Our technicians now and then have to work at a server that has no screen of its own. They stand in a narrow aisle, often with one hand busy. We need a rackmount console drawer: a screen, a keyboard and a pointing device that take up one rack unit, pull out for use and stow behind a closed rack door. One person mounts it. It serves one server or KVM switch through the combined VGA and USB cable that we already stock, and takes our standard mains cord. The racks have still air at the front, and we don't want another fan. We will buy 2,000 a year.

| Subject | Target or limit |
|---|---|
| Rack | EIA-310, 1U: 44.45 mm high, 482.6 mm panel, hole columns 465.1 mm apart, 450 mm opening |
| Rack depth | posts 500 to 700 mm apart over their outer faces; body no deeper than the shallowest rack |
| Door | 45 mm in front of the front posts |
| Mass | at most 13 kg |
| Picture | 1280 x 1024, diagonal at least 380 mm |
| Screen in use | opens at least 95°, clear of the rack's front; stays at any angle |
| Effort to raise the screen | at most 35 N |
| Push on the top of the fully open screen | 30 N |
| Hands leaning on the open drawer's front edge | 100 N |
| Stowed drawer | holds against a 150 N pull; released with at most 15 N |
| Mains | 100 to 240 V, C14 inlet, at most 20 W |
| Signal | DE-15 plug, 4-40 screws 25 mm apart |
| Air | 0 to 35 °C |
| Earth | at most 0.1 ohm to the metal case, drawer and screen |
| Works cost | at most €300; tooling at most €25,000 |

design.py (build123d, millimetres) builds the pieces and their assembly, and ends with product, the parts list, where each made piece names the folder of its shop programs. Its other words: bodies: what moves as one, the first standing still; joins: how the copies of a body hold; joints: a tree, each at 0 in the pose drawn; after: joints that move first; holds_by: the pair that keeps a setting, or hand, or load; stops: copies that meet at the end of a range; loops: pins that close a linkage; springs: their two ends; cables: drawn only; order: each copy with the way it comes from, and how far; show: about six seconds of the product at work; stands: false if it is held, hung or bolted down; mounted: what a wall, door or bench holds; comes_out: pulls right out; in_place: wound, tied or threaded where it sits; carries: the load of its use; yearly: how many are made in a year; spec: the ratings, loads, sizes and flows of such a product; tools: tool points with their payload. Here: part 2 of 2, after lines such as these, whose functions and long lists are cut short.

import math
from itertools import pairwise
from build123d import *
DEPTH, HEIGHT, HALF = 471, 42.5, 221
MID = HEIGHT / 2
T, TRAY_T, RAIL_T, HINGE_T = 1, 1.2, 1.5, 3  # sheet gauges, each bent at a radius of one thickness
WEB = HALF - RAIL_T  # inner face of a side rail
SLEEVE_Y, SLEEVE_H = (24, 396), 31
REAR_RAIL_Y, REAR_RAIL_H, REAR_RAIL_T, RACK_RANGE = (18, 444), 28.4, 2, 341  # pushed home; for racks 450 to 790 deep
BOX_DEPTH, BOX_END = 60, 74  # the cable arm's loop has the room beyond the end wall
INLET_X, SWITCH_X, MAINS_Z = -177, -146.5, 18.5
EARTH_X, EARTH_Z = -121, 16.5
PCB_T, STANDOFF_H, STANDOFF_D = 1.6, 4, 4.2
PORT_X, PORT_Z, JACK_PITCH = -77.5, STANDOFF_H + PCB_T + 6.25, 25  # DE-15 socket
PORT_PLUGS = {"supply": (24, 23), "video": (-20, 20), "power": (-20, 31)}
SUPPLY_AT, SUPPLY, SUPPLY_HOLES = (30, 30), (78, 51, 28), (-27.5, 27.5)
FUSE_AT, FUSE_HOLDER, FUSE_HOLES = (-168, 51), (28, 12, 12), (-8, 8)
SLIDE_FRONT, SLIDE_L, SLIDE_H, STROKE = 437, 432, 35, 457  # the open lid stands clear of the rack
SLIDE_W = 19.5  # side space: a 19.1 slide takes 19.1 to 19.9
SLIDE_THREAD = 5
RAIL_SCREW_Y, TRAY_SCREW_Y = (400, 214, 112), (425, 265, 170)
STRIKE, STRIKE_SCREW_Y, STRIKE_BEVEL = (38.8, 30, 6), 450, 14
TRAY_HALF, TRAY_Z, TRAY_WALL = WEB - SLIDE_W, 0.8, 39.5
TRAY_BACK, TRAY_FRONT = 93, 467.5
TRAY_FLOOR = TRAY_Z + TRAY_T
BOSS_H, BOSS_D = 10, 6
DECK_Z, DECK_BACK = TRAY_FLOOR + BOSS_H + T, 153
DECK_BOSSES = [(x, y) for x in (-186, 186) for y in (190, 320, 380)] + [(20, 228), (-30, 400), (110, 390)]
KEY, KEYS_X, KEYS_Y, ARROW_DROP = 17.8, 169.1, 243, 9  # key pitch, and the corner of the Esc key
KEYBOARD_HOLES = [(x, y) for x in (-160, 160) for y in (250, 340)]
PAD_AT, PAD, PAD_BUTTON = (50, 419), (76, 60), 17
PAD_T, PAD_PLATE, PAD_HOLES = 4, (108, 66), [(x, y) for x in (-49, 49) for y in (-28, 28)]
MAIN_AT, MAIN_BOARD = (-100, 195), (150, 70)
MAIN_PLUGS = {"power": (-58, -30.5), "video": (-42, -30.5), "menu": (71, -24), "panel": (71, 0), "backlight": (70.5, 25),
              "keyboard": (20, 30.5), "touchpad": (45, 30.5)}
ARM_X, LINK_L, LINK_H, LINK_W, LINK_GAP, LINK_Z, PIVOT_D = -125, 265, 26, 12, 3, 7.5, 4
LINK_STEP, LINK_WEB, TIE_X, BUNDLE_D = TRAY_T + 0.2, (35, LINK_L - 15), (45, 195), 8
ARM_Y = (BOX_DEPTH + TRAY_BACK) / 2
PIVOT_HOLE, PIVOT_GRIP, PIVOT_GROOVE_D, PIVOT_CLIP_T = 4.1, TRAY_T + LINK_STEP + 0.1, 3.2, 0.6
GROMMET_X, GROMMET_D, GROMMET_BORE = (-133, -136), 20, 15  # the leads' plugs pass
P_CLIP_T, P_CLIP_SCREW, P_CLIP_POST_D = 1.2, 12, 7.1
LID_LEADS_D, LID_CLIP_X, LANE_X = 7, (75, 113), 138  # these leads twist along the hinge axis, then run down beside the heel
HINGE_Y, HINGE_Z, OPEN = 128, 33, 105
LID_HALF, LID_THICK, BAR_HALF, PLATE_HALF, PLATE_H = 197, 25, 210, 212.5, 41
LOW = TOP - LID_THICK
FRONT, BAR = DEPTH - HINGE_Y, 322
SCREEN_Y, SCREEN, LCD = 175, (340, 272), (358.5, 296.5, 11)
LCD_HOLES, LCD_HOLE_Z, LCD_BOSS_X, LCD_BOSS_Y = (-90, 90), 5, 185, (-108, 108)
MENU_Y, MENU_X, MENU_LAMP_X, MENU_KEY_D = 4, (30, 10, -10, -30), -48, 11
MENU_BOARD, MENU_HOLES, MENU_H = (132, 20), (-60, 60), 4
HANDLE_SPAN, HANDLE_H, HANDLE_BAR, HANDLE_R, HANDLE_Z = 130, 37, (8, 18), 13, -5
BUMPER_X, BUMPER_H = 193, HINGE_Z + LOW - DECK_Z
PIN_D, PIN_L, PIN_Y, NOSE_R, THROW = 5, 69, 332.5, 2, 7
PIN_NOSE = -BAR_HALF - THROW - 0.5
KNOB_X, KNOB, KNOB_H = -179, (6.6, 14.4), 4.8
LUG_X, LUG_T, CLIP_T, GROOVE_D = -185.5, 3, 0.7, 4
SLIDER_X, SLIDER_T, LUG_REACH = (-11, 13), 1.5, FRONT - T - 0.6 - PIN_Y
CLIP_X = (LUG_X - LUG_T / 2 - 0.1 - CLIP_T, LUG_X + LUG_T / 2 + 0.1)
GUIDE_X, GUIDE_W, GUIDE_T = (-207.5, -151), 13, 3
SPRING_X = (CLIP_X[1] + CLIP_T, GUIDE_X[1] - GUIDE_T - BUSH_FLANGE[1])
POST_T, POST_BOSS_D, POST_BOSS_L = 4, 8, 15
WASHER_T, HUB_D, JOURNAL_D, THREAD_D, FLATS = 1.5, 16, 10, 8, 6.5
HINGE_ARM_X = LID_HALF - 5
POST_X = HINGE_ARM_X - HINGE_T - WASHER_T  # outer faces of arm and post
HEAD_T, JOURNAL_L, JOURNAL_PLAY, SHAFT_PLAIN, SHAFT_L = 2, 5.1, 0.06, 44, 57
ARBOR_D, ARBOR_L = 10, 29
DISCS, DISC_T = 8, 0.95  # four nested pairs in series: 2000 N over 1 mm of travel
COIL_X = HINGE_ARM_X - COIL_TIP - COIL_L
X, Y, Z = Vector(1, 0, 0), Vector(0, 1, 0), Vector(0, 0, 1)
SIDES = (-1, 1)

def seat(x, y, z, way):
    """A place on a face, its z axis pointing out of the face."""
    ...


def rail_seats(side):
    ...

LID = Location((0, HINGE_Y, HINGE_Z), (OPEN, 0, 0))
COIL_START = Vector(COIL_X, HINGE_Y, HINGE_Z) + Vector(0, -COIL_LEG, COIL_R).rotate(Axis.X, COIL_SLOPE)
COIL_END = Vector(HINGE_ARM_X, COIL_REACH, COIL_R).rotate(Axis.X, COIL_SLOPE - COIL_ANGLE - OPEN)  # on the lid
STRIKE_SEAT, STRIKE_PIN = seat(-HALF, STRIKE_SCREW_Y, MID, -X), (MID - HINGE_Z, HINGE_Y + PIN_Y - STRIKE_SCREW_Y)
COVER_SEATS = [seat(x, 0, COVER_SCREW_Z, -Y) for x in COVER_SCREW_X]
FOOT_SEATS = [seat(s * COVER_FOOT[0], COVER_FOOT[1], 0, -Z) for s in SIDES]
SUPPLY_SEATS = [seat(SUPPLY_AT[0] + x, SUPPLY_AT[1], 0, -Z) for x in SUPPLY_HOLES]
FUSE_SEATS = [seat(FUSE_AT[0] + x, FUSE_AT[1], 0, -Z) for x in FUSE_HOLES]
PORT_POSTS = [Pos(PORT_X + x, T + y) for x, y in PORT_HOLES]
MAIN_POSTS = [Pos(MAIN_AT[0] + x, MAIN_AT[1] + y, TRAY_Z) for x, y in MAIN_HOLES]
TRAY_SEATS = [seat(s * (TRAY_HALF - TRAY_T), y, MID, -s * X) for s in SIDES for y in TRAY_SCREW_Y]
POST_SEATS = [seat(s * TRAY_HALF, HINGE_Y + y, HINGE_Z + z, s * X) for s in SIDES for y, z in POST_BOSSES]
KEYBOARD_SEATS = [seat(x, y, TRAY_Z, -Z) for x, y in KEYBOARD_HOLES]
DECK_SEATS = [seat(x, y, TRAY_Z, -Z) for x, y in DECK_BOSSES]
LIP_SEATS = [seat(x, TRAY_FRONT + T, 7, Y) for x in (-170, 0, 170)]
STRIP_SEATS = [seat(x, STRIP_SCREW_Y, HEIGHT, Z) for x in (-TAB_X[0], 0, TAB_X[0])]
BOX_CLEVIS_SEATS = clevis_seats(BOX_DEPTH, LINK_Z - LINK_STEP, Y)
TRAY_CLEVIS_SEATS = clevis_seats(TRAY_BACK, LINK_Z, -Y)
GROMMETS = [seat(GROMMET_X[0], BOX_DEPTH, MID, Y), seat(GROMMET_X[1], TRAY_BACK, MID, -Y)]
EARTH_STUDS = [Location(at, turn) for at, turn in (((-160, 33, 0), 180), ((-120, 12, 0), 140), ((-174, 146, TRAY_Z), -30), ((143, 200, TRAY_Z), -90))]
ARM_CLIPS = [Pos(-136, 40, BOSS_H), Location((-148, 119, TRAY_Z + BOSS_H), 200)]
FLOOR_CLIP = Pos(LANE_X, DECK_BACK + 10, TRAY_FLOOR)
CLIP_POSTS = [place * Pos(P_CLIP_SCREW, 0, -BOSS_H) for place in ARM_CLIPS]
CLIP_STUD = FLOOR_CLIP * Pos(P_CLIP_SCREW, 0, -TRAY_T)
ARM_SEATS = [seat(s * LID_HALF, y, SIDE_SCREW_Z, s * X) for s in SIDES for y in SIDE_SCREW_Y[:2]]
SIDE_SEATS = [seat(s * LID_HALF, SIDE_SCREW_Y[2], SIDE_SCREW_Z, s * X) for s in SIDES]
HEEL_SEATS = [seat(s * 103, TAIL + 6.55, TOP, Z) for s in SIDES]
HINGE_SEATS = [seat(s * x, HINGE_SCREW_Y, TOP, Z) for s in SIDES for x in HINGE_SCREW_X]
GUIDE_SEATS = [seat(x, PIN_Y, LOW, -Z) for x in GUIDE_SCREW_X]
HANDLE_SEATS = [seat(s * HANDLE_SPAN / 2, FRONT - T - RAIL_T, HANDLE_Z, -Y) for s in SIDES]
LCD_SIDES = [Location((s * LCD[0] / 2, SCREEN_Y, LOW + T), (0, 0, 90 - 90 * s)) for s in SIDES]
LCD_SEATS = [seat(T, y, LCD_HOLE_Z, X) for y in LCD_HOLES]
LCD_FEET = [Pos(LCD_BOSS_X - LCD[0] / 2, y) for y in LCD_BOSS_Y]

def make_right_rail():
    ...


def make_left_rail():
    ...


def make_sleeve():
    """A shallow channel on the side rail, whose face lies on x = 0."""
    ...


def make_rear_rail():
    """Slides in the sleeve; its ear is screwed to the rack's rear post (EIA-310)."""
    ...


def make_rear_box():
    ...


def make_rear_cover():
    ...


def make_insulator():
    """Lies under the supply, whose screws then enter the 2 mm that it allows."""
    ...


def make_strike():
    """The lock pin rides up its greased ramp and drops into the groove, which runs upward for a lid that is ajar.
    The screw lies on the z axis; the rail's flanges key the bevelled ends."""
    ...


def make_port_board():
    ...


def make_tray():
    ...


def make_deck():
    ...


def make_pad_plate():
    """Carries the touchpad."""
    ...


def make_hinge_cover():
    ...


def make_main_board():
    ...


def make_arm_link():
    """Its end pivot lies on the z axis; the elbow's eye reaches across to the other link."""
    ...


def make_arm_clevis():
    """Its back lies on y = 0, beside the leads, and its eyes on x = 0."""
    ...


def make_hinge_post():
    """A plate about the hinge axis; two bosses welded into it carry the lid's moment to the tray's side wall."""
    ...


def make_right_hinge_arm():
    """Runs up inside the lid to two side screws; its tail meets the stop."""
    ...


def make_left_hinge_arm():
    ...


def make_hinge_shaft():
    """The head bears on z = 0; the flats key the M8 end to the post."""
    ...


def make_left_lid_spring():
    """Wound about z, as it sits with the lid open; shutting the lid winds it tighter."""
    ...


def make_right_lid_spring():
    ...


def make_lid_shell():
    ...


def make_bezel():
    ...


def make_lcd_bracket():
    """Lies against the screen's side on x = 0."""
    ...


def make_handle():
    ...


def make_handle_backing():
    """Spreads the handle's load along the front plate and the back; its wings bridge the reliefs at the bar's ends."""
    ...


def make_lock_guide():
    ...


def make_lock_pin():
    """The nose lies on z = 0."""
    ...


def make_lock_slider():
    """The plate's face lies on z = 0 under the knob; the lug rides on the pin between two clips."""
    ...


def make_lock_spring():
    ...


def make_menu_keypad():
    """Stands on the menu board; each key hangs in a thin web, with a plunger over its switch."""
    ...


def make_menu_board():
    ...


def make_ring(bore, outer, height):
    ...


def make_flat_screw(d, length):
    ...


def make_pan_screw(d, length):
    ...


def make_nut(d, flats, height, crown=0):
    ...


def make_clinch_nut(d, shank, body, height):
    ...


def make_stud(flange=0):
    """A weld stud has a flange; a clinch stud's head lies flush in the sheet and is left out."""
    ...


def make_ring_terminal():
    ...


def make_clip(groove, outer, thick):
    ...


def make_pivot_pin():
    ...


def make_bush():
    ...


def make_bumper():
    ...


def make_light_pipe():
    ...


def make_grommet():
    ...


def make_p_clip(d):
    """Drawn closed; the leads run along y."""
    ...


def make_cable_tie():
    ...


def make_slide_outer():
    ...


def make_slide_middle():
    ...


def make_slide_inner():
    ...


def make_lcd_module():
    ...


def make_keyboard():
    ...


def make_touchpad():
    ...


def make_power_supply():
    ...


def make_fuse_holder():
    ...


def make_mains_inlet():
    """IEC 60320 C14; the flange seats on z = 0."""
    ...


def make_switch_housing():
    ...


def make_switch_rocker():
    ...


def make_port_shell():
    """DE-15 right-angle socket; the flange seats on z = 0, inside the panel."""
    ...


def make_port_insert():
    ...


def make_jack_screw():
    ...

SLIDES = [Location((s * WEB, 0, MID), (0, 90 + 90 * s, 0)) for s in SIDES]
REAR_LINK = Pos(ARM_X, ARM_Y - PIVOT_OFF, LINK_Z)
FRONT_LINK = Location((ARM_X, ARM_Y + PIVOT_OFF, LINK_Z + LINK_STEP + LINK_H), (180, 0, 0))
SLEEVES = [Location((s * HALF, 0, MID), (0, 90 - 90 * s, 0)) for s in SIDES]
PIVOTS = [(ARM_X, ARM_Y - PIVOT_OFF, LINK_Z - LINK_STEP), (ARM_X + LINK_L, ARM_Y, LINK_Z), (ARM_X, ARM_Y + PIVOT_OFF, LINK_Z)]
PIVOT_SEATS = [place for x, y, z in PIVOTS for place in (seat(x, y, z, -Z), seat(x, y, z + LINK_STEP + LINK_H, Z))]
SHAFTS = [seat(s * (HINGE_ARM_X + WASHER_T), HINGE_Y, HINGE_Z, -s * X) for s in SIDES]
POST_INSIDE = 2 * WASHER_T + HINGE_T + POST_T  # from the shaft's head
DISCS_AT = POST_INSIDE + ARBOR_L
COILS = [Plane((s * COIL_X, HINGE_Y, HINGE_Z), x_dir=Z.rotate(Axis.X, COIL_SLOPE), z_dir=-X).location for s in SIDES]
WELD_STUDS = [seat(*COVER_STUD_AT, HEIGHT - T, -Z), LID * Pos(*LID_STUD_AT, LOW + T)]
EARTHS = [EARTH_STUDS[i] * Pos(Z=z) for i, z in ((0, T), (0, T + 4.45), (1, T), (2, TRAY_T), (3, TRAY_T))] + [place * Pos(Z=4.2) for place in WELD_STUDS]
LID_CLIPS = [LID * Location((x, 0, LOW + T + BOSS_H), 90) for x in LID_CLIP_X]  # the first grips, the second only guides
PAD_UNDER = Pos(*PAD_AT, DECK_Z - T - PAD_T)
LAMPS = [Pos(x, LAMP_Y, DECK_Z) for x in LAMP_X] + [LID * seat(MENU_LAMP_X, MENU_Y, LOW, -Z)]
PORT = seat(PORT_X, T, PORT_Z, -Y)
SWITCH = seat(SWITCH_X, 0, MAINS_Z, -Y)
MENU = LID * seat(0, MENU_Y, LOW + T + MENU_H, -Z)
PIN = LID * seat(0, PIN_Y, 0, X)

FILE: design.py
if __name__ == "__main__":
    flat3, long3, flat4, pan3 = make_flat_screw(3, 4), make_flat_screw(3, 5), make_flat_screw(4, 6), make_pan_screw(3, 5)
    toothed, nut4, clinch3 = make_ring(4.3, 8, 0.5), make_nut(4, 7, 3.2), make_clinch_nut(3, 4.2, 6.3, 1.5)
    boss, standoff = make_ring(3, BOSS_D, BOSS_H), make_ring(3, STANDOFF_D, STANDOFF_H)
    assembly = Compound(children=[
        Location() * make_rear_box(),  # Rear box-1
        Location() * make_left_rail(),  # Left rail-1
        Location() * make_right_rail(),  # Right rail-1

        *[place * make_sleeve() for place in SLEEVES],  # Sleeve
        *[place * make_rear_rail() for place in SLEEVES],  # Rear rail
        Location() * make_rear_cover(),  # Rear cover-1
        *[place * flat3 for place in COVER_SEATS + FOOT_SEATS],  # Cover screw
        Location((-WEB, STRIKE_SCREW_Y, MID), (0, 90, 0)) * make_strike(),  # Strike-1
        STRIKE_SEAT * make_flat_screw(3, 6),  # Strike screw-1
        seat(INLET_X, 0, MAINS_Z, -Y) * make_mains_inlet(),  # Mains inlet-1
        SWITCH * make_switch_housing(),  # Mains switch-1
        SWITCH * Location((0, 0, 1), (10, 0, 0)) * make_switch_rocker(),  # Switch rocker-1
        seat(EARTH_X, T, EARTH_Z, Y) * make_clinch_nut(4, 5.4, 7.9, 2),  # Earth nut-1
        seat(EARTH_X, 0, EARTH_Z, -Y) * make_ring(4.3, 9, 0.8),  # Earth washer-1
        seat(EARTH_X, -0.8, EARTH_Z, -Y) * make_pan_screw(4, 6),  # Earth screw-1
        *[place * make_stud() for place in EARTH_STUDS],  # Earth stud
        *[place * make_stud(flange=1) for place in WELD_STUDS],  # Weld stud
        *[place * Pos(Z=1) * nut4 for place in WELD_STUDS],  # Weld stud nut
        *[place * make_ring_terminal() for place in EARTHS],  # Earth ring terminal
        *[place * Pos(Z=0.75) * toothed for place in EARTHS],  # Toothed washer
        *[place * Pos(Z=1.25) * nut4 for place in EARTHS],  # Earth stud nut
        Pos(*SUPPLY_AT, T) * make_insulator(),  # Insulator-1
        Pos(*SUPPLY_AT, 2 * T) * make_power_supply(),  # Power supply-1
        *[place * flat3 for place in SUPPLY_SEATS],  # Supply screw
        Pos(*FUSE_AT, T) * make_fuse_holder(),  # Fuse holder-1
        *[place * flat3 for place in FUSE_SEATS],  # Holder screw
        *[place * standoff for place in PORT_POSTS + MAIN_POSTS],  # Standoff
        Pos(PORT_X, T, STANDOFF_H) * make_port_board(),  # Port board-1
        Pos(*MAIN_AT, TRAY_Z + STANDOFF_H) * make_main_board(),  # Main board-1
        *[place * Pos(Z=STANDOFF_H + PCB_T) * pan3 for place in PORT_POSTS + MAIN_POSTS],  # Board screw
        PORT * make_port_shell(),  # Port socket-1
        PORT * make_port_insert(),  # Port insert-1
        *[PORT * Pos(s * JACK_PITCH / 2, 0, T) * make_jack_screw() for s in SIDES],  # Jack screw
        *[place * make_slide_outer() for place in SLIDES],  # Slide outer rail
        *[place * make_slide_middle() for place in SLIDES],  # Slide middle rail
        *[place * make_slide_inner() for place in SLIDES],  # Slide inner rail
        *[place * flat4 for s in SIDES for place in rail_seats(s)],  # Rail screw
        Location() * make_tray(),  # Tray-1
        *[place * flat4 for place in TRAY_SEATS],  # Tray screw
        Location() * make_deck(),  # Deck-1
        *[Pos(x, y, TRAY_FLOOR) * boss for x, y in DECK_BOSSES],  # Deck boss
        *[place * long3 for place in DECK_SEATS],  # Deck screw
        *[place * flat3 for place in LIP_SEATS],  # Lip screw
        *[place * Pos(Z=-T - TRAY_T) * Rot(X=180) * clinch3 for place in LIP_SEATS],  # Lip nut
        Pos(Z=TRAY_FLOOR) * make_keyboard(),  # Keyboard-1
        *[place * long3 for place in KEYBOARD_SEATS],  # Keyboard screw
        Pos(*PAD_AT, DECK_Z - T) * make_touchpad(),  # Touchpad-1
        PAD_UNDER * Pos(Z=-RAIL_T) * make_pad_plate(),  # Pad plate-1
        *[PAD_UNDER * Pos(at) * make_ring(3, BOSS_D, PAD_T) for at in PAD_HOLES],  # Pad boss
        *[PAD_UNDER * seat(x, y, -RAIL_T, -Z) * pan3 for x, y in PAD_HOLES],  # Pad screw
        *[place * make_light_pipe() for place in LAMPS],  # Light pipe
        Location() * make_hinge_cover(),  # Hinge cover-1
        *[place * flat3 for place in STRIP_SEATS],  # Hinge cover screw
        Pos(ARM_X, BOX_DEPTH, LINK_Z - LINK_STEP) * make_arm_clevis(),  # Arm clevis-1
        Location((ARM_X, TRAY_BACK, LINK_Z + LINK_H), (180, 0, 0)) * make_arm_clevis(),  # Arm clevis-2
        *[place * Pos(Z=TRAY_T) * make_pan_screw(3, 4) for place in BOX_CLEVIS_SEATS + TRAY_CLEVIS_SEATS],  # Clevis screw
        *[place * make_arm_link() for place in (REAR_LINK, FRONT_LINK)],  # Arm link

        *[place * Pos(x) * make_cable_tie() for place in (REAR_LINK, FRONT_LINK) for x in TIE_X],  # Cable tie
        *[place * make_pivot_pin() for place in PIVOT_SEATS],  # Pivot pin
        *[place * Pos(Z=-PIVOT_GRIP - PIVOT_CLIP_T) * make_clip(PIVOT_GROOVE_D, 7, PIVOT_CLIP_T) for place in PIVOT_SEATS],  # Pivot clip
        *[place * make_grommet() for place in GROMMETS],  # Grommet
        *[place * make_p_clip(BUNDLE_D) for place in ARM_CLIPS + LID_CLIPS[1:]],  # Large P-clip
        *[place * make_p_clip(LID_LEADS_D) for place in (FLOOR_CLIP, LID_CLIPS[0])],  # Small P-clip
        *[place * make_ring(4, P_CLIP_POST_D, BOSS_H) for place in CLIP_POSTS],  # Clip standoff
        *[place * Pos(P_CLIP_SCREW, 0, -BOSS_H) * make_ring(4, 8, BOSS_H) for place in LID_CLIPS],  # Clip boss
        *[place * Pos(P_CLIP_SCREW, 0, 2 * P_CLIP_T) * make_pan_screw(4, 10) for place in ARM_CLIPS + LID_CLIPS],  # Clip screw
        CLIP_STUD * make_stud(),  # Clip stud-1
        FLOOR_CLIP * Pos(P_CLIP_SCREW, 0, 2 * P_CLIP_T) * nut4,  # Clip nut-1
        *[Pos(s * (POST_X - POST_T / 2), HINGE_Y, HINGE_Z) * make_hinge_post() for s in SIDES],  # Hinge post
        *[place * Pos(Z=-TRAY_T - POST_BOSS_L) * make_ring(4, POST_BOSS_D, POST_BOSS_L) for place in POST_SEATS],  # Post boss
        *[place * flat4 for place in POST_SEATS],  # Post screw
        *[place * make_hinge_shaft() for place in SHAFTS],  # Hinge shaft
        *[place * Pos(Z=z) * make_ring(JOURNAL_D, HUB_D, WASHER_T) for place in SHAFTS for z in (0, WASHER_T + HINGE_T)],  # Friction washer
        *[place * Pos(Z=POST_INSIDE) * make_ring(8.2, ARBOR_D, ARBOR_L) for place in SHAFTS],  # Hinge sleeve
        *[place * Pos(Z=DISCS_AT + i * DISC_T) * make_ring(8.2, HUB_D, DISC_T) for place in SHAFTS for i in range(DISCS)],  # Disc spring
        *[place * Pos(Z=DISCS_AT + DISCS * DISC_T) * make_nut(THREAD_D, 13, 6.8, 2.4) for place in SHAFTS],  # Hinge nut
        COILS[0] * make_left_lid_spring(),  # Left lid spring-1
        COILS[1] * make_right_lid_spring(),  # Right lid spring-1
        LID * make_left_hinge_arm(),  # Left hinge arm-1
        LID * make_right_hinge_arm(),  # Right hinge arm-1
        *[LID * place * flat3 for place in HINGE_SEATS],  # Hinge screw
        *[LID * place * Pos(Z=HINGE_ARM_X - LID_HALF) * make_nut(3, 7.5, 3) for place in ARM_SEATS],  # Arm nut
        *[LID * place * long3 for place in ARM_SEATS],  # Arm screw
        LID * make_lid_shell(),  # Lid shell-1
        LID * make_bezel(),  # Bezel-1
        *[LID * place * flat3 for place in SIDE_SEATS + HEEL_SEATS],  # Lid screw
        *[LID * Pos(s * BUMPER_X, PIN_Y, LOW) * make_bumper() for s in SIDES],  # Bumper
        LID * Pos(0, FRONT, HANDLE_Z) * make_handle(),  # Handle-1
        LID * make_handle_backing(),  # Handle backing-1
        *[LID * place * toothed for place in HANDLE_SEATS],  # Handle washer
        *[LID * place * Pos(Z=0.5) * make_pan_screw(4, 10) for place in HANDLE_SEATS],  # Handle screw
        LID * Pos(0, SCREEN_Y, LOW + T) * make_lcd_module(),  # LCD module-1
        *[LID * side * make_lcd_bracket() for side in LCD_SIDES],  # LCD bracket
        *[LID * side * place * pan3 for side in LCD_SIDES for place in LCD_SEATS],  # LCD screw
        *[LID * side * foot * boss for side in LCD_SIDES for foot in LCD_FEET],  # LCD boss
        *[LID * side * foot * Pos(Z=BOSS_H + T) * pan3 for side in LCD_SIDES for foot in LCD_FEET],  # Bracket screw
        MENU * make_menu_keypad(),  # Menu keypad-1
        MENU * Pos(Z=-PCB_T) * make_menu_board(),  # Menu board-1
        *[MENU * Pos(x) * make_ring(3, BOSS_D, MENU_H) for x in MENU_HOLES],  # Menu boss
        *[MENU * seat(x, 0, -PCB_T, -Z) * pan3 for x in MENU_HOLES],  # Menu screw
        LID * Pos(Y=PIN_Y) * make_lock_guide(),  # Lock guide-1
        *[LID * place * flat3 for place in GUIDE_SEATS],  # Guide screw
        *[LID * seat(x - s * GUIDE_T, PIN_Y, 0, -s * X) * make_bush() for s, x in zip(SIDES, GUIDE_X)],  # Lock bush
        PIN * Pos(Z=PIN_NOSE) * make_lock_pin(),  # Lock pin-1
        *[PIN * Pos(Z=x) * Rot(Z=-90) * make_clip(GROOVE_D, 9, CLIP_T) for x in CLIP_X],  # Lock clip
        PIN * Pos(Z=SPRING_X[0]) * make_lock_spring(),  # Lock spring-1
        LID * seat(KNOB_X, PIN_Y + LUG_REACH, HANDLE_Z, Y) * make_lock_slider(),  # Lock slider-1
    ])


def made(folder, material="steel DC01", finish="#262628 paint"):
    return {"folder": folder, "material": material, "finish": finish}


def bought(name, material="steel", finish="zinc steel", **more):
    return {"bought": name, "material": material, "finish": finish, **more}


def thread(male, d, pitch, start, end):
    return {"male": male, "d": d, "pitch": pitch, "from": list(start), "to": list(end)}


def flat_screw(d, length, pitch):
    return bought(f"undercut flat head screw M{d} x {length}, cross recess, locking patch", finish="blackened steel",
                  threads=[thread(True, d, pitch, (0, 0, -0.9), (0, 0, -length))])


def weld_boss(height, d=3, pitch=0.5):
    return bought(f"tapped weld boss M{d} x {height}", finish="steel", threads=[thread(False, d, pitch, (0, 0, 0), (0, 0, height))])


def slide_part(grams, x, way, screws):
    return bought("three-member over-travel ball slide 35 x 19.1 x 432, travel 457, with lock-out, 40 kg", "zinc steel", grams=grams,
                  threads=[thread(False, 4, 0.7, (x, y, 0), (x + SLIDE_THREAD * way, y, 0)) for y in screws])


def copies(name, *numbers):
    """Names of copies: all up to a number, or from one number to another."""
    return [f"{name}-{i}" for i in range(numbers[0] if len(numbers) > 1 else 1, numbers[-1] + 1)]


def on_lid(x, y, z):
    return list((LID * Pos(x, y, z)).position)


def on_main(plug):
    return Vector(*MAIN_AT, TRAY_Z + STANDOFF_H + PCB_T + 1) + MAIN_PLUGS[plug]


def on_port(plug, y=0):
    return Vector(PORT_X, T + y, STANDOFF_H + PCB_T) + PORT_PLUGS[plug]


def put(names, way, travel=30):
    return {"put": names, "from": list(way), "travel": travel}


def cable(d, colour, *points):
    return {"d": d, "finish": colour + " rubber", "through": [[body, list(at), list(way)] for body, at, way in points]}


def heading(degrees):
    return X.rotate(Axis.Z, degrees)


def beside(route, across, up):
    """One lead of a bundle."""
    return [(body, Vector(at) + way.normalized().cross(Z) * across + Z * up, way) for body, at, way in route]


def through(body, clip, d, way):
    """The two mouths of a P-clip, passed along its y axis (way 1) or against it (-1)."""
    return [(body, (clip * Pos(0, 5 * s * way, d / 2 + P_CLIP_T)).position, clip.y_axis.direction * way) for s in SIDES]


OUT, BACK = Y.rotate(Axis.X, OPEN), Z.rotate(Axis.X, OPEN)  # along the open lid, and out of its back
EARTH_STACK = ("Earth ring terminal", "Toothed washer", "Earth stud nut")
HALF_OUT = {"left slide": STROKE / 2, "right slide": STROKE / 2}
SWITCH_NAME, PORT_NAME = "slim rocker switch 21 x 9.5, 1-pole, 250 V 6 A", "D-sub DE-15 right-angle socket"
TERMINALS = [(SUPPLY_AT[0] - SUPPLY[0] / 2 + 7, SUPPLY_AT[1] + 7.62 * i, 2 * T + 15) for i in range(-2, 3)]  # L, N, earth, 0 V, 12 V
FUSE_TABS = [(FUSE_AT[0] + s * (FUSE_HOLDER[0] / 2 - 2), FUSE_AT[1], T + FUSE_HOLDER[2]) for s in SIDES]
RINGS = [((place * Pos(17, 0, 2.15)).position, place.x_axis.direction) for place in EARTHS]  # where and which way each lead leaves
MAINS_RUN = [("frame", (x, 9, 32), X) for x in (-125, -40)]
ELBOW, TIED = Vector(ARM_X + LINK_L, ARM_Y, MID), (LINK_GAP + BUNDLE_D) / 2 + TRAY_T
ARM_RUN = [  # no bend under R 17; the loop between the elbow's ties is 200 long
    *through("frame", ARM_CLIPS[0], BUNDLE_D, 1), ("frame", (GROMMET_X[0], BOX_DEPTH, MID - 2), heading(65) + Z / 3),
    *[("rear link", (ARM_X + x, ARM_Y - TIED, MID), X) for x in TIE_X],
    ("rear link", ELBOW + (-17, -45), X), ("rear link", ELBOW + (11, -18), Y), ("front link", ELBOW + (-45, 13), heading(185)),
    *[("front link", (ARM_X + x, ARM_Y + TIED, MID), -X) for x in TIE_X[::-1]],
    ("drawer", (GROMMET_X[1], TRAY_BACK + 1, MID - 1), heading(130)), *through("drawer", ARM_CLIPS[1], BUNDLE_D, -1)]
LID_RUN = [  # two bends of R 20, and 105 degrees of twist over 100 mm
    *through("drawer", FLOOR_CLIP, LID_LEADS_D, -1), ("drawer", (LANE_X, HINGE_Y + 10, HINGE_Z - 17), Vector(0, -10, 17)),
    ("drawer", (LANE_X - 20, HINGE_Y, HINGE_Z), -X), *through("lid", LID_CLIPS[0], LID_LEADS_D, 1)]
LCD_BACK = LOW + T + LCD[2]

product = {
    "name": "1U rackmount LCD console drawer",
    "yearly": 2000,
    "pieces": {
        "Rear box": made("rear_box"), "Left rail": made("left_rail"), "Right rail": made("right_rail"), "Sleeve": made("sleeve"),
        "Rear rail": made("rear_rail"), "Insulator": made("insulator", "PC V0", "black plastic"),
        "Rear cover": made("rear_cover"), "Tray": made("tray"), "Deck": made("deck"), "Hinge cover": made("hinge_cover"),
        "Lid shell": made("lid_shell"), "Bezel": made("bezel"), "Handle": made("handle", "mild steel S235"), "Handle backing": made("handle_backing"),
        "Arm link": made("arm_link", finish="zinc steel"), "Arm clevis": made("arm_clevis", finish="zinc steel"),
        "Pad plate": made("pad_plate", finish="zinc steel"),
        # The guide and the hinge arms are of the cold-forming grade S355MC (EN 10149-2), which bends at one thickness
        "LCD bracket": made("lcd_bracket", finish="zinc steel"), "Lock guide": made("lock_guide", "structural steel S355", "zinc steel"),
        "Hinge post": made("hinge_post", "structural steel S355", "blackened steel"),
        "Left hinge arm": made("left_hinge_arm", "structural steel S355", "blackened steel"),
        "Right hinge arm": made("right_hinge_arm", "structural steel S355", "blackened steel"),
        "Hinge shaft": made("hinge_shaft", "alloy steel 42CrMo4", "blackened steel")
        | {"threads": [thread(True, THREAD_D, 1.25, (0, 0, SHAFT_PLAIN), (0, 0, SHAFT_L))]},
        "Left lid spring": made("left_lid_spring", "spring steel", "blackened steel"),
        "Right lid spring": made("right_lid_spring", "spring steel", "blackened steel"),
        "Lock pin": made("lock_pin", "free-cutting steel 11SMnPb30", "chrome"),
        "Lock spring": made("lock_spring", "spring steel", "steel"),
        "Lock slider": made("lock_slider", "ABS", "#8a8f9c plastic"), "Strike": made("strike", "mild steel S235", "blackened steel"),
        "Menu keypad": made("menu_keypad", "silicone", "#55565a rubber"),
        "Port board": made("port_board", "FR4", "green plastic"), "Main board": made("main_board", "FR4", "green plastic"),
        "Menu board": made("menu_board", "FR4", "green plastic"),
        "Slide outer rail": slide_part(250, 0, 1, RAIL_SCREW_Y), "Slide middle rail": slide_part(260, 0, 1, []),
        "Slide inner rail": slide_part(205, SLIDE_W, -1, TRAY_SCREW_Y),
        "LCD module": bought("17 inch TFT LCD module 1280 x 1024 in its steel frame, LVDS, LED backlight 12 V 9 W", "steel", "#0d0e12 plastic", grams=1300,
                             threads=[thread(False, 3, 0.5, (s * LCD[0] / 2, y, LCD_HOLE_Z), (s * (LCD[0] / 2 - 5), y, LCD_HOLE_Z)) for s in SIDES for y in LCD_HOLES]),
        "Keyboard": bought("keyboard module, 99 keys, USB 5 V", "ABS", "#1c1c1e plastic", grams=330,
                           threads=[thread(False, 3, 0.5, (x, y, 0), (x, y, 5)) for x, y in KEYBOARD_HOLES]),
        "Touchpad": bought("touchpad module with two buttons, USB 5 V", "ABS", "#38383b plastic", grams=30),
        "Power supply": bought("enclosed power supply 100-240 V to 12 V 25 W, 2.1 A, 78 x 51 x 28", "aluminium", "aluminium", grams=170,
                               threads=[thread(False, 3, 0.5, (x, 0, 0), (x, 0, 5)) for x in SUPPLY_HOLES]),
        "Fuse holder": bought("covered chassis fuse holder 5 x 20, 250 V, with a T 1.6 A fuse", "PA6 V0", "black plastic", grams=6,
                              threads=[thread(False, 3, 0.5, (x, 0, 0), (x, 0, 4)) for x in FUSE_HOLES]),
        "Mains inlet": bought("IEC appliance inlet C14, 10 A, snap-in, 1 mm panel", "PA6 V0", "black plastic", grams=11),
        "Mains switch": bought(SWITCH_NAME, "PA6 V0", "black plastic", grams=3), "Switch rocker": bought(SWITCH_NAME, "PA6 V0", "black plastic", grams=0.5),
        "Port socket": bought(PORT_NAME, finish="chrome", grams=8,
                              threads=[thread(False, 2.84, 0.635, (s * JACK_PITCH / 2, 0, 0), (s * JACK_PITCH / 2, 0, -6)) for s in SIDES]),
        "Port insert": bought(PORT_NAME, "PBT-GF30", "#1e82d2 plastic", grams=1),
        "Jack screw": bought("D-sub jack screw 4-40 UNC", "brass", "chrome", threads=[thread(True, 2.84, 0.635, (0, 0, 0), (0, 0, -5.5))]),
        **dict.fromkeys(["Cover screw", "Supply screw", "Holder screw", "Lip screw", "Hinge cover screw", "Hinge screw", "Lid screw", "Guide screw"], flat_screw(3, 4, 0.5)),
        **dict.fromkeys(["Deck screw", "Keyboard screw", "Arm screw"], flat_screw(3, 5, 0.5)),
        **dict.fromkeys(["Rail screw", "Tray screw", "Post screw"], flat_screw(4, 6, 0.7)),
        **dict.fromkeys(["Board screw", "LCD screw", "Bracket screw", "Menu screw", "Pad screw"], {"bought": "ISO7045 M3x5"}),
        "Pivot clip": {"bought": "DIN6799 3.2"}, "Lock clip": {"bought": "DIN6799 4"},
        "Strike screw": flat_screw(3, 6, 0.5),
        **dict.fromkeys(["Handle screw", "Clip screw"], {"bought": "ISO7045 M4x10"}),
        "Clevis screw": {"bought": "ISO7045 M3x4"}, "Hinge nut": {"bought": "ISO7040 M8"},
        "Earth screw": {"bought": "ISO7045 M4x6", "finish": "chrome"}, "Earth washer": {"bought": "ISO7089 M4", "finish": "chrome"},
        "Earth nut": {"bought": "CLINCH M4"}, "Standoff": {"bought": "STANDOFF M3x4"}, "Clip standoff": {"bought": "STANDOFF M4x10"},
        **dict.fromkeys(["Earth stud", "Clip stud"], {"bought": "STUD M4x10"}),
        **dict.fromkeys(["Earth stud nut", "Weld stud nut", "Clip nut"], {"bought": "ISO4032 M4"}),
        "Weld stud": bought("weld stud M4 x 10, ISO 13918 PT, steel 4.8, copper plated", finish="copper", threads=[thread(True, 4, 0.7, (0, 0, 1), (0, 0, 10))]),
        **dict.fromkeys(["Toothed washer", "Handle washer"], bought("toothed lock washer DIN 6798 M4")),
        "Lip nut": {"bought": "CLINCH M3"},
        "Arm nut": bought("hexagon weld nut DIN 929 M3", finish="blackened steel", threads=[thread(False, 3, 0.5, (0, 0, 0), (0, 0, 3))]),
        "Post boss": bought("round threaded steel spacer M4 x 15, outside 8", finish="blackened steel",
                            threads=[thread(False, 4, 0.7, (0, 0, 0), (0, 0, POST_BOSS_L))]),
        "Earth ring terminal": bought("crimp ring terminal M4, 0.5-1.5 mm2", "copper", "tin"),
        "Deck boss": weld_boss(BOSS_H), "LCD boss": weld_boss(BOSS_H), "Menu boss": weld_boss(MENU_H), "Pad boss": weld_boss(PAD_T),
        "Clip boss": weld_boss(BOSS_H, 4, 0.7),
        "Friction washer": bought("bronze friction washer 10 x 16 x 1.5", "phosphor bronze", "bronze"),
        "Disc spring": bought("disc spring 16 x 8.2 x 0.9, 1000 N; two nested give 2000 N", "spring steel", "blackened steel"),  # drawn flat
        "Hinge sleeve": bought(f"steel spacer sleeve 8.2 x {ARBOR_D} x {ARBOR_L}", finish="blackened steel"),
        "Bumper": {"bought": "FOOT 10x4.5"},
        "Lock bush": bought("flanged plain bush 5 x 7 x 5, flange 11, plastic", "filled pa6 with solid lubricant", "dark grey plastic"),
        "Light pipe": bought("press-fit panel light pipe 3 x 3.2", "PC", "clear"),
        "Pivot pin": bought("grooved clevis pin 4 x 4.5"),
        "Grommet": bought("rubber grommet for a 20 mm hole, 20 x 15, 1.5 mm panel", "rubber", "black rubber", flexible=True),
        "Large P-clip": bought(f"nylon P-clip {BUNDLE_D} mm, 10 wide, M4, black", "PA6", "black plastic", flexible=True),
        "Small P-clip": bought(f"nylon P-clip {LID_LEADS_D} mm, 10 wide, M4, black", "PA6", "black plastic", flexible=True),
        "Cable tie": bought("cable tie 3.6 x 100", "PA6", "black plastic", flexible=True),
    },

    "bodies": {
        "frame": ["Rear box-1"],
        "left rear": ["Rear rail-1"], "right rear": ["Rear rail-2"],
        "left middle": ["Slide middle rail-1"], "right middle": ["Slide middle rail-2"],
        "drawer": ["Tray-1", "Deck-1", "Keyboard-1", "Touchpad-1", "Main board-1", "Hinge cover-1", "Arm clevis-2", "Grommet-2",
                   *copies("Slide inner rail", 2), *copies("Tray screw", 6), *copies("Deck boss", 9), *copies("Deck screw", 9),
                   *copies("Lip screw", 3), *copies("Lip nut", 3), *copies("Keyboard screw", 4), *copies("Pivot pin", 5, 6), *copies("Pivot clip", 5, 6),
                   "Pad plate-1", *copies("Pad boss", 4), *copies("Pad screw", 4), *copies("Light pipe", 3),
                   *copies("Standoff", 5, 8), *copies("Board screw", 5, 8), *copies("Hinge cover screw", 3), *copies("Clevis screw", 3, 4),
                   "Large P-clip-2", "Clip standoff-2", "Clip screw-2", "Small P-clip-1", "Clip stud-1", "Clip nut-1",
                   *copies("Earth stud", 3, 4), *[f"{name}-{i}" for name in EARTH_STACK for i in (4, 5)],
                   *copies("Hinge post", 2), *copies("Post screw", 4), *copies("Post boss", 4), *copies("Hinge shaft", 2), *copies("Hinge sleeve", 2),
                   *copies("Friction washer", 4), *copies("Disc spring", 2 * DISCS), *copies("Hinge nut", 2), "Left lid spring-1", "Right lid spring-1"],
        "lid": ["Lid shell-1", "Bezel-1", "Handle-1", "LCD module-1", "Left hinge arm-1", "Right hinge arm-1", "Menu keypad-1", "Menu board-1",
                "Lock guide-1", *copies("Lock bush", 2), *copies("Hinge screw", 4), *copies("Lid screw", 4), *copies("Handle screw", 2),
                "Handle backing-1", *copies("Handle washer", 2), *copies("Arm nut", 4), *copies("Arm screw", 4), *copies("Bumper", 2),
                *copies("LCD bracket", 2), *copies("LCD screw", 4), *copies("LCD boss", 4), *copies("Bracket screw", 4),
                *copies("Menu boss", 2), *copies("Menu screw", 2), *copies("Guide screw", 2), "Light pipe-4",
                "Large P-clip-3", "Small P-clip-2", *copies("Clip boss", 2), *copies("Clip screw", 3, 4),
                "Weld stud-2", "Weld stud nut-2", *[f"{name}-7" for name in EARTH_STACK]],
        "slider": ["Lock slider-1"], "pin": ["Lock pin-1", "Lock spring-1", *copies("Lock clip", 2)],
        "rear link": ["Arm link-1", *copies("Pivot pin", 3, 4), *copies("Pivot clip", 3, 4), *copies("Cable tie", 2)],
        "front link": ["Arm link-2", *copies("Cable tie", 3, 4)],
        "rocker": ["Switch rocker-1"],
    },
    "joins": [
        ["Left rail-1", "Rear box-1", "weld"], ["Right rail-1", "Rear box-1", "weld"],  # TIG, ground flush
        ["Sleeve-1", "Left rail-1", "weld"], ["Sleeve-2", "Right rail-1", "weld"],  # TIG stitches along the flanges
        *[[name, "Deck-1", "weld"] for name in copies("Deck boss", 9) + copies("Pad boss", 4)],  # stud welds, which leave no mark outside
        *[[name, "Bezel-1", "weld"] for name in copies("LCD boss", 4) + copies("Menu boss", 2) + copies("Clip boss", 2) + ["Weld stud-2"]],
        ["Weld stud-1", "Rear cover-1", "weld"], ["Handle backing-1", "Lid shell-1", "weld"],  # a stud weld; spot welds on both legs, and three along each wing
        *[[f"Post boss-{i + 1}", f"Hinge post-{i // 2 + 1}", "weld"] for i in range(4)],  # TIG round the inner end
        *[[f"Arm nut-{i + 1}", ("Left", "Right")[i // 2] + " hinge arm-1", "weld"] for i in range(4)],  # projection welds
        *[[name, "Rear box-1", "press"] for name in copies("Standoff", 4) + copies("Earth stud", 2) + ["Earth nut-1", "Clip standoff-1"]],  # self-clinching, as are the next
        *[[name, "Tray-1", "press"] for name in copies("Standoff", 5, 8) + copies("Lip nut", 3) + copies("Earth stud", 3, 4) + ["Clip standoff-2", "Clip stud-1"]],
        *[[name, "Lock guide-1", "press"] for name in copies("Lock bush", 2)],
        *[[name, "Deck-1", "press"] for name in copies("Light pipe", 3)], ["Light pipe-4", "Bezel-1", "press"],
        *[[name, "Bezel-1", "glue"] for name in copies("Bumper", 2)],  # self-adhesive
        ["Mains inlet-1", "Rear box-1", "snap"], ["Mains switch-1", "Rear box-1", "snap"],
        ["Port socket-1", "Port board-1", "solder"], ["Touchpad-1", "Deck-1", "glue"],  # tape round its rim keeps dirt out
        *[[f"Cable tie-{i + 1}", f"Arm link-{i // 2 + 1}", "tie"] for i in range(4)],
    ],
    "joints": [
        # The drawer rides on both middle members; with the lid shut, the lock must be slid before it can leave home
        *[{"name": name, "type": "slide", "on": on, "moves": body, "at": [s * (WEB - SLIDE_W / 2), SLIDE_FRONT, MID], "axis": [0, 1, 0],
           "range": [0, STROKE / 2], "after": after}
          for name, on, body, s, after in (("left slide", "frame", "left middle", -1, {}), ("right slide", "frame", "right middle", 1, {}),
                                           ("pull", "left middle", "drawer", -1, HALF_OUT))],
        *[{"name": body, "type": "slide", "on": "frame", "moves": body, "at": [s * HALF, SLEEVE_Y[0], MID], "axis": [0, 1, 0],
           "range": [-RACK_RANGE, 0], "comes_out": True} for s, body in zip(SIDES, ("left rear", "right rear"))],
        # Both hinges hold, on two washers each; the lock bars the lid only while the drawer is home
        {"name": "lid", "type": "hinge", "on": "drawer", "moves": "lid", "at": [0, HINGE_Y, HINGE_Z], "axis": [1, 0, 0], "range": [-OPEN, 0],
         "after": {"lock": THROW}, "holds_by": ["Friction washer-3", "Right hinge arm-1"]},
        {"name": "lock", "type": "slide", "on": "lid", "moves": "slider", "at": on_lid(LUG_X, PIN_Y, 0), "axis": [1, 0, 0], "range": [0, THROW]},
        # The pin slides in its guide, carries the slider between two clips and is free to turn
        {"name": "pin", "type": "hinge", "on": "slider", "moves": "pin", "at": on_lid(LUG_X, PIN_Y, 0), "axis": [1, 0, 0]},
        {"name": "arm", "type": "hinge", "on": "frame", "moves": "rear link", "at": list(PIVOTS[0]), "axis": [0, 0, 1]},
        {"name": "elbow", "type": "hinge", "on": "rear link", "moves": "front link", "at": list(PIVOTS[1]), "axis": [0, 0, 1]},
        {"name": "switch", "type": "hinge", "on": "frame", "moves": "rocker", "at": [SWITCH_X, -1, MAINS_Z], "axis": [1, 0, 0], "range": [-20, 0],
         "holds_by": ["Mains switch-1", "Switch rocker-1"]},
    ],
    "loops": [{"between": ["front link", "drawer"], "at": list(PIVOTS[2]), "axis": [0, 0, 1]}],
    "stops": [  # the lid has the same stops on both sides
        {"joint": "lid", "at": 0, "between": ["Right hinge arm-1", "Post boss-3"]}, {"joint": "lid", "at": -OPEN, "between": ["Bumper-2", "Deck-1"]},
        {"joint": "lock", "at": 0, "between": ["Lock slider-1", "Lid shell-1"]}, {"joint": "lock", "at": THROW, "between": ["Lock slider-1", "Lid shell-1"]},
    ],
    "springs": [
        {"copy": "Lock spring-1", "from": ["pin", on_lid(SPRING_X[0], PIN_Y, 0)], "to": ["lid", on_lid(SPRING_X[1], PIN_Y, 0)]},
        *[{"copy": f"{side} lid spring-1", "from": ["drawer", [s * COIL_X, COIL_START.Y, COIL_START.Z]],
           "to": ["lid", on_lid(s * COIL_END.X, COIL_END.Y, COIL_END.Z)]} for s, side in zip(SIDES, ("Left", "Right"))]],
    "cables": [  # their plugs and insulated flag terminals are left out
        # Live and neutral are double insulated; they run under the cover, and are tied to the earth lead at the supply
        # IEC 60320 C14: seen from outside with earth up, the left pin is live
        cable(3, "brown", ("frame", (INLET_X - 7, 23, MAINS_Z - 2), Y - X), ("frame", (-189, 37, 17), Y), ("frame", FUSE_TABS[0], X + Y - Z / 2)),
        cable(3, "brown", ("frame", FUSE_TABS[1], Z), ("frame", (-154, 36, 20), -Y), ("frame", (SWITCH_X, 19, MAINS_Z - 3.5), X - Y)),
        cable(3, "brown", ("frame", (SWITCH_X, 19, MAINS_Z + 3.5), Z), *beside(MAINS_RUN, 3, 0), ("frame", TERMINALS[0], X - Z)),
        cable(3, "blue", ("frame", (INLET_X + 7, 23, MAINS_Z - 2), Z), ("frame", (-160, 18, 32), X), *MAINS_RUN, ("frame", TERMINALS[1], X - Z)),
        cable(2.2, "green", ("frame", (INLET_X, 23, MAINS_Z + 2), Y), ("frame", (-186, 33, 12), -Z), ("frame", RINGS[0][0], X)),
        cable(2.2, "green", ("frame", *RINGS[1]), ("frame", (-178, 30, 28), X + Z), *beside(MAINS_RUN, -3, 0), ("frame", TERMINALS[2], X - Z)),
        cable(2.2, "green", ("frame", *RINGS[1]), ("frame", (-170, 38, 22), X), ("frame", (-149, 44, 31), Z), ("frame", RINGS[5][0], -X)),
        *[cable(1.8, colour, ("frame", TERMINALS[i], Z - X), ("frame", on_port("supply", y), -Z)) for colour, i, y in (("black", 3, 0), ("red", 4, 2.5))],
        # Along the arm, made for flexing: three coaxial cores with the syncs; USB with 12 V; the drawer's bond of 1 mm2
        *[cable(4, "black", ("frame", on_port(plug) + 2 * Z, way), ("frame", (-119, 19, 16 + up), -X), *beside(ARM_RUN, 0, up), ("drawer", on_main(plug), Y))
          for plug, way, up in (("video", Z - X, 2), ("power", Z - X - Y, -2))],
        cable(2.4, "green", ("frame", *RINGS[2]), *beside(ARM_RUN, -2.7, 0), ("drawer", RINGS[3][0], -RINGS[3][1])),
        # Through the hinge: LVDS, backlight, menu keys and the lid's bond
        cable(4.5, "black", ("drawer", on_main("panel"), X), ("drawer", (LANE_X - 26, 194, 5), X), *beside(LID_RUN, 1.2, 0),
              ("lid", on_lid(45, 25, 0), OUT), ("lid", on_lid(45, 120, LCD_BACK + 2), OUT)),
        cable(2.5, "red", ("drawer", on_main("backlight"), X), ("drawer", (LANE_X - 30, 200, 5), X), *beside(LID_RUN, -2.3, 0),
              ("lid", on_lid(30, 30, 0), OUT - X), ("lid", on_lid(-120, 80, LCD_BACK + 1), -X)),
        cable(2.2, "grey", ("drawer", on_main("menu"), X), ("drawer", (LANE_X - 20, 188, 5), X), *beside(LID_RUN, -1, -2.2),
              ("lid", on_lid(-30, -10, -4), -X), ("lid", on_lid(MENU_LAMP_X, MENU_Y - 8, LOW + T + MENU_H - 1), OUT)),
        cable(2.4, "green", ("drawer", *RINGS[4]), *beside(LID_RUN, -1, 2.2), ("lid", on_lid(-50, 6, -3), -X), ("lid", RINGS[6][0], -X)),
        cable(2.5, "grey", ("drawer", on_main("keyboard"), Y), ("drawer", (on_main("keyboard").X, KEYS_Y - 4, 7), Y)),
        cable(2.5, "grey", ("drawer", on_main("touchpad"), Y), *[("drawer", (x, 235, 4), -X) for x in (-66, -168)], ("drawer", (-180, 247, 4), Y), ("drawer", (-180, 352, 4), Y),
              ("drawer", (-160, 372, 4), X), ("drawer", (30, 370, 6), X), ("drawer", (PAD_AT[0], PAD_AT[1] - PAD[1] / 2 - 6, DECK_Z - T - PAD_T / 2), Y)),
    ],
    "order": [
        {"put": ["Rear box-1"]},
        put(["Left rail-1"], -X), put(["Right rail-1"], X), put(["Sleeve-1"], -X), put(["Sleeve-2"], X),
        put(copies("Standoff", 4) + copies("Earth stud", 2) + ["Clip standoff-1"], -Z), put(["Earth nut-1"], Y, 10),
        {"group": "switch", "steps": [{"put": ["Mains switch-1", "Switch rocker-1"]}]},
        put(["Mains inlet-1"], -Y), put(["@switch"], -Y), put(["Earth washer-1"], -Y), put(["Earth screw-1"], -Y),
        *[put([f"{name}-{i}"], Z, 45) for i in (1, 2, 3) for name in EARTH_STACK],
        {"group": "port", "steps": [{"put": ["Port board-1"]}, put(["Port socket-1", "Port insert-1"], Z)]},
        {"put": ["@port"], "path": [[0, 7, 0], [0, 0, 45]]}, put(copies("Jack screw", 2), -Y), put(copies("Board screw", 4), Z, 45),
        put(["Insulator-1"], Z, 45), put(["Power supply-1", "Fuse holder-1"], Z, 45), put(copies("Supply screw", 2) + copies("Holder screw", 2), -Z),
        put(["Grommet-1", "Arm clevis-1"], Y), put(copies("Clevis screw", 2), Y), put(["Large P-clip-1"], Z, 45), put(["Clip screw-1"], Z, 45),
        *[put([f"Slide {member} rail-{i}" for member in ("outer", "middle", "inner")], Y, 450) for i in (1, 2)],
        put(["Strike-1"], X), put(copies("Rail screw", 3) + ["Strike screw-1"], -X), put(copies("Rail screw", 4, 6), X),
        {"group": "screen", "steps": [
            {"put": ["LCD module-1"]}, put(["LCD bracket-1"], -X), put(["LCD bracket-2"], X),
            put(copies("LCD screw", 2), -X), put(copies("LCD screw", 3, 4), X)]},
        {"group": "guide", "steps": [{"put": ["Lock guide-1"]}, put(["Lock bush-1"], X, 10), put(["Lock bush-2"], -X, 10)]},
        {"group": "bezel", "steps": [
            {"put": ["Bezel-1"]}, put(copies("LCD boss", 4) + copies("Menu boss", 2) + copies("Clip boss", 2) + ["Weld stud-2"], BACK),
            put(copies("Bumper", 2) + ["Light pipe-4"], -BACK), put(["Weld stud nut-2"], BACK), *[put([f"{name}-7"], BACK) for name in EARTH_STACK],
            put(["Large P-clip-3", "Small P-clip-2"], BACK), put(copies("Clip screw", 3, 4), BACK),
            put(["Menu keypad-1"], BACK), put(["Menu board-1"], BACK), put(copies("Menu screw", 2), BACK),
            put(["@screen"], BACK), put(copies("Bracket screw", 4), BACK), put(["@guide"], BACK), put(copies("Guide screw", 2), -BACK),
            put(["Lock slider-1"], OUT), put(["Lock spring-1"], BACK), put(["Lock pin-1"], -X, 80), put(copies("Lock clip", 2), BACK)]},
        *[{"group": f"hinge arm {i}", "steps": [{"put": [arm]}, put(copies("Arm nut", 2 * i - 1, 2 * i), s * X)]}
          for i, s, arm in ((1, -1, "Left hinge arm-1"), (2, 1, "Right hinge arm-1"))],
        *[{"group": f"hinge {i}", "steps": [
            {"put": [f"Hinge post-{i}"]}, put(copies("Post boss", 2 * i - 1, 2 * i), s * X),
            put([f"Friction washer-{2 * i}"], s * X), put([f"@hinge arm {i}"], s * X),
            put([f"Friction washer-{2 * i - 1}"], s * X), put([f"Hinge shaft-{i}"], s * X, 60),
            put([f"Hinge sleeve-{i}"], -s * X, 45), put([f"{side} lid spring-1"], -s * X, 60),
            *[put([name], -s * X) for name in copies("Disc spring", DISCS * (i - 1) + 1, DISCS * i)], put([f"Hinge nut-{i}"], -s * X)]}
          for i, s, side in ((1, -1, "Left"), (2, 1, "Right"))],
        {"group": "lid", "steps": [
            {"put": ["Lid shell-1"]}, put(["Handle backing-1"], -BACK, 45),
            put(["Handle-1"], OUT), put(copies("Handle washer", 2), -OUT), put(copies("Handle screw", 2), -OUT),
            put(["@hinge 1"], -BACK, 60), put(["@hinge 2"], -BACK, 60), put(copies("Hinge screw", 4), BACK),
            {"put": ["@bezel"], "path": [list(-5 * OUT), list(-70 * BACK)]},
            put(copies("Arm screw", 2) + ["Lid screw-1"], -X), put(copies("Arm screw", 3, 4) + ["Lid screw-2"], X), put(copies("Lid screw", 3, 4), BACK)]},
        {"group": "deck", "steps": [
            {"put": ["Deck-1"]}, put(copies("Deck boss", 9) + copies("Pad boss", 4), -Z), put(copies("Light pipe", 3), Z),
            put(["Touchpad-1"], -Z), put(["Pad plate-1"], -Z), put(copies("Pad screw", 4), -Z)]},
        {"group": "drawer", "steps": [
            {"put": ["Tray-1"]}, put(copies("Standoff", 5, 8) + copies("Earth stud", 3, 4) + ["Clip standoff-2", "Clip stud-1"], -Z), put(copies("Lip nut", 3), -Y, 10),
            put(["Grommet-2", "Arm clevis-2"], -Y), put(copies("Clevis screw", 3, 4), -Y),
            put(["Main board-1", "Large P-clip-2", "Small P-clip-1"], Z, 20), put(copies("Board screw", 5, 8) + ["Clip screw-2", "Clip nut-1"], Z, 20),
            *[put([f"{name}-4", f"{name}-5"], Z, 45) for name in EARTH_STACK],
            {"put": ["@lid"], "path": [[0, 26, 3.7], [0, 0, 50]]}, put(copies("Post screw", 2), -X), put(copies("Post screw", 3, 4), X),
            {"put": ["Hinge cover-1"], "path": [[0, -3, 4.7], [0, -45, 0]]}, put(copies("Hinge cover screw", 3), Z, 10)]},
        put(["@drawer"], Y, 480), put(copies("Tray screw", 3), X), put(copies("Tray screw", 4, 6), -X),
        put(["Keyboard-1"], Z, 45), put(copies("Keyboard screw", 4), -Z),
        put(["@deck"], Z, 45), put(copies("Deck screw", 9), -Z), put(copies("Lip screw", 3), Y),
        {"group": "arm", "steps": [
            {"put": ["Arm link-1"]}, put(["Arm link-2"], Y), put(["Pivot pin-3"], -Z), put(["Pivot pin-4"], Z), put(copies("Pivot clip", 3, 4), -X, 12),
            {"put": copies("Cable tie", 4), "in_place": "tied"}]},
        {"put": ["@arm"], "path": [[45, 0, 0], [0, 0, -50]]}, put(["Pivot pin-1", "Pivot pin-5"], -Z), put(["Pivot pin-2", "Pivot pin-6"], Z),
        {"put": copies("Pivot clip", 2) + copies("Pivot clip", 5, 6), "path": [[-12, 0, 0], [0, 0, -40]]},
        {"group": "cover", "steps": [{"put": ["Rear cover-1"]}, put(["Weld stud-1"], -Z), put(["Weld stud nut-1"], -Z),
                                     *[put([f"{name}-6"], -Z) for name in EARTH_STACK]]},
        put(["@cover"], Z, 45), put(copies("Cover screw", 3), -Y), put(copies("Cover screw", 4, 5), -Z),
        put(copies("Rear rail", 2), -Y, 440),
    ],
    "show": [
        {"move": {"lock": THROW}, "seconds": 0.3}, {"move": {"lid": -OPEN}, "seconds": 1.1}, {"move": {"lock": 0, "switch": -20}, "seconds": 0.4},
        {"move": {"lock": THROW}, "seconds": 0.4}, {"move": HALF_OUT | {"pull": STROKE / 2}, "seconds": 1.6},
        {"move": {"lock": 0}, "seconds": 0.2}, {"move": {"lid": 0}, "seconds": 1.3}, {"light": True, "seconds": 1},
    ],
    "stands": False,
    "mounted": ["Left rail-1", "Right rail-1", *copies("Rear rail", 2)],
    "carries": [{"on": ["Deck-1"], "newtons": 100}],
    "spec": {
        "volts": 230, "watts": 15,  # at full brightness; it takes 100 to 240 V
        "grams": 11700,
        "mates": [["Left rail-1", "rack 19 1U"], ["Mains inlet-1", "C14"], ["Port socket-1", "DE-15"]],
        # The lock frees the drawer; the whole unit follows once the rack's ear screws are out
        "swap": {"pull": [0, 1, 0], "grip": "Handle-1", "release": "lock", "tools": True},
    },
}
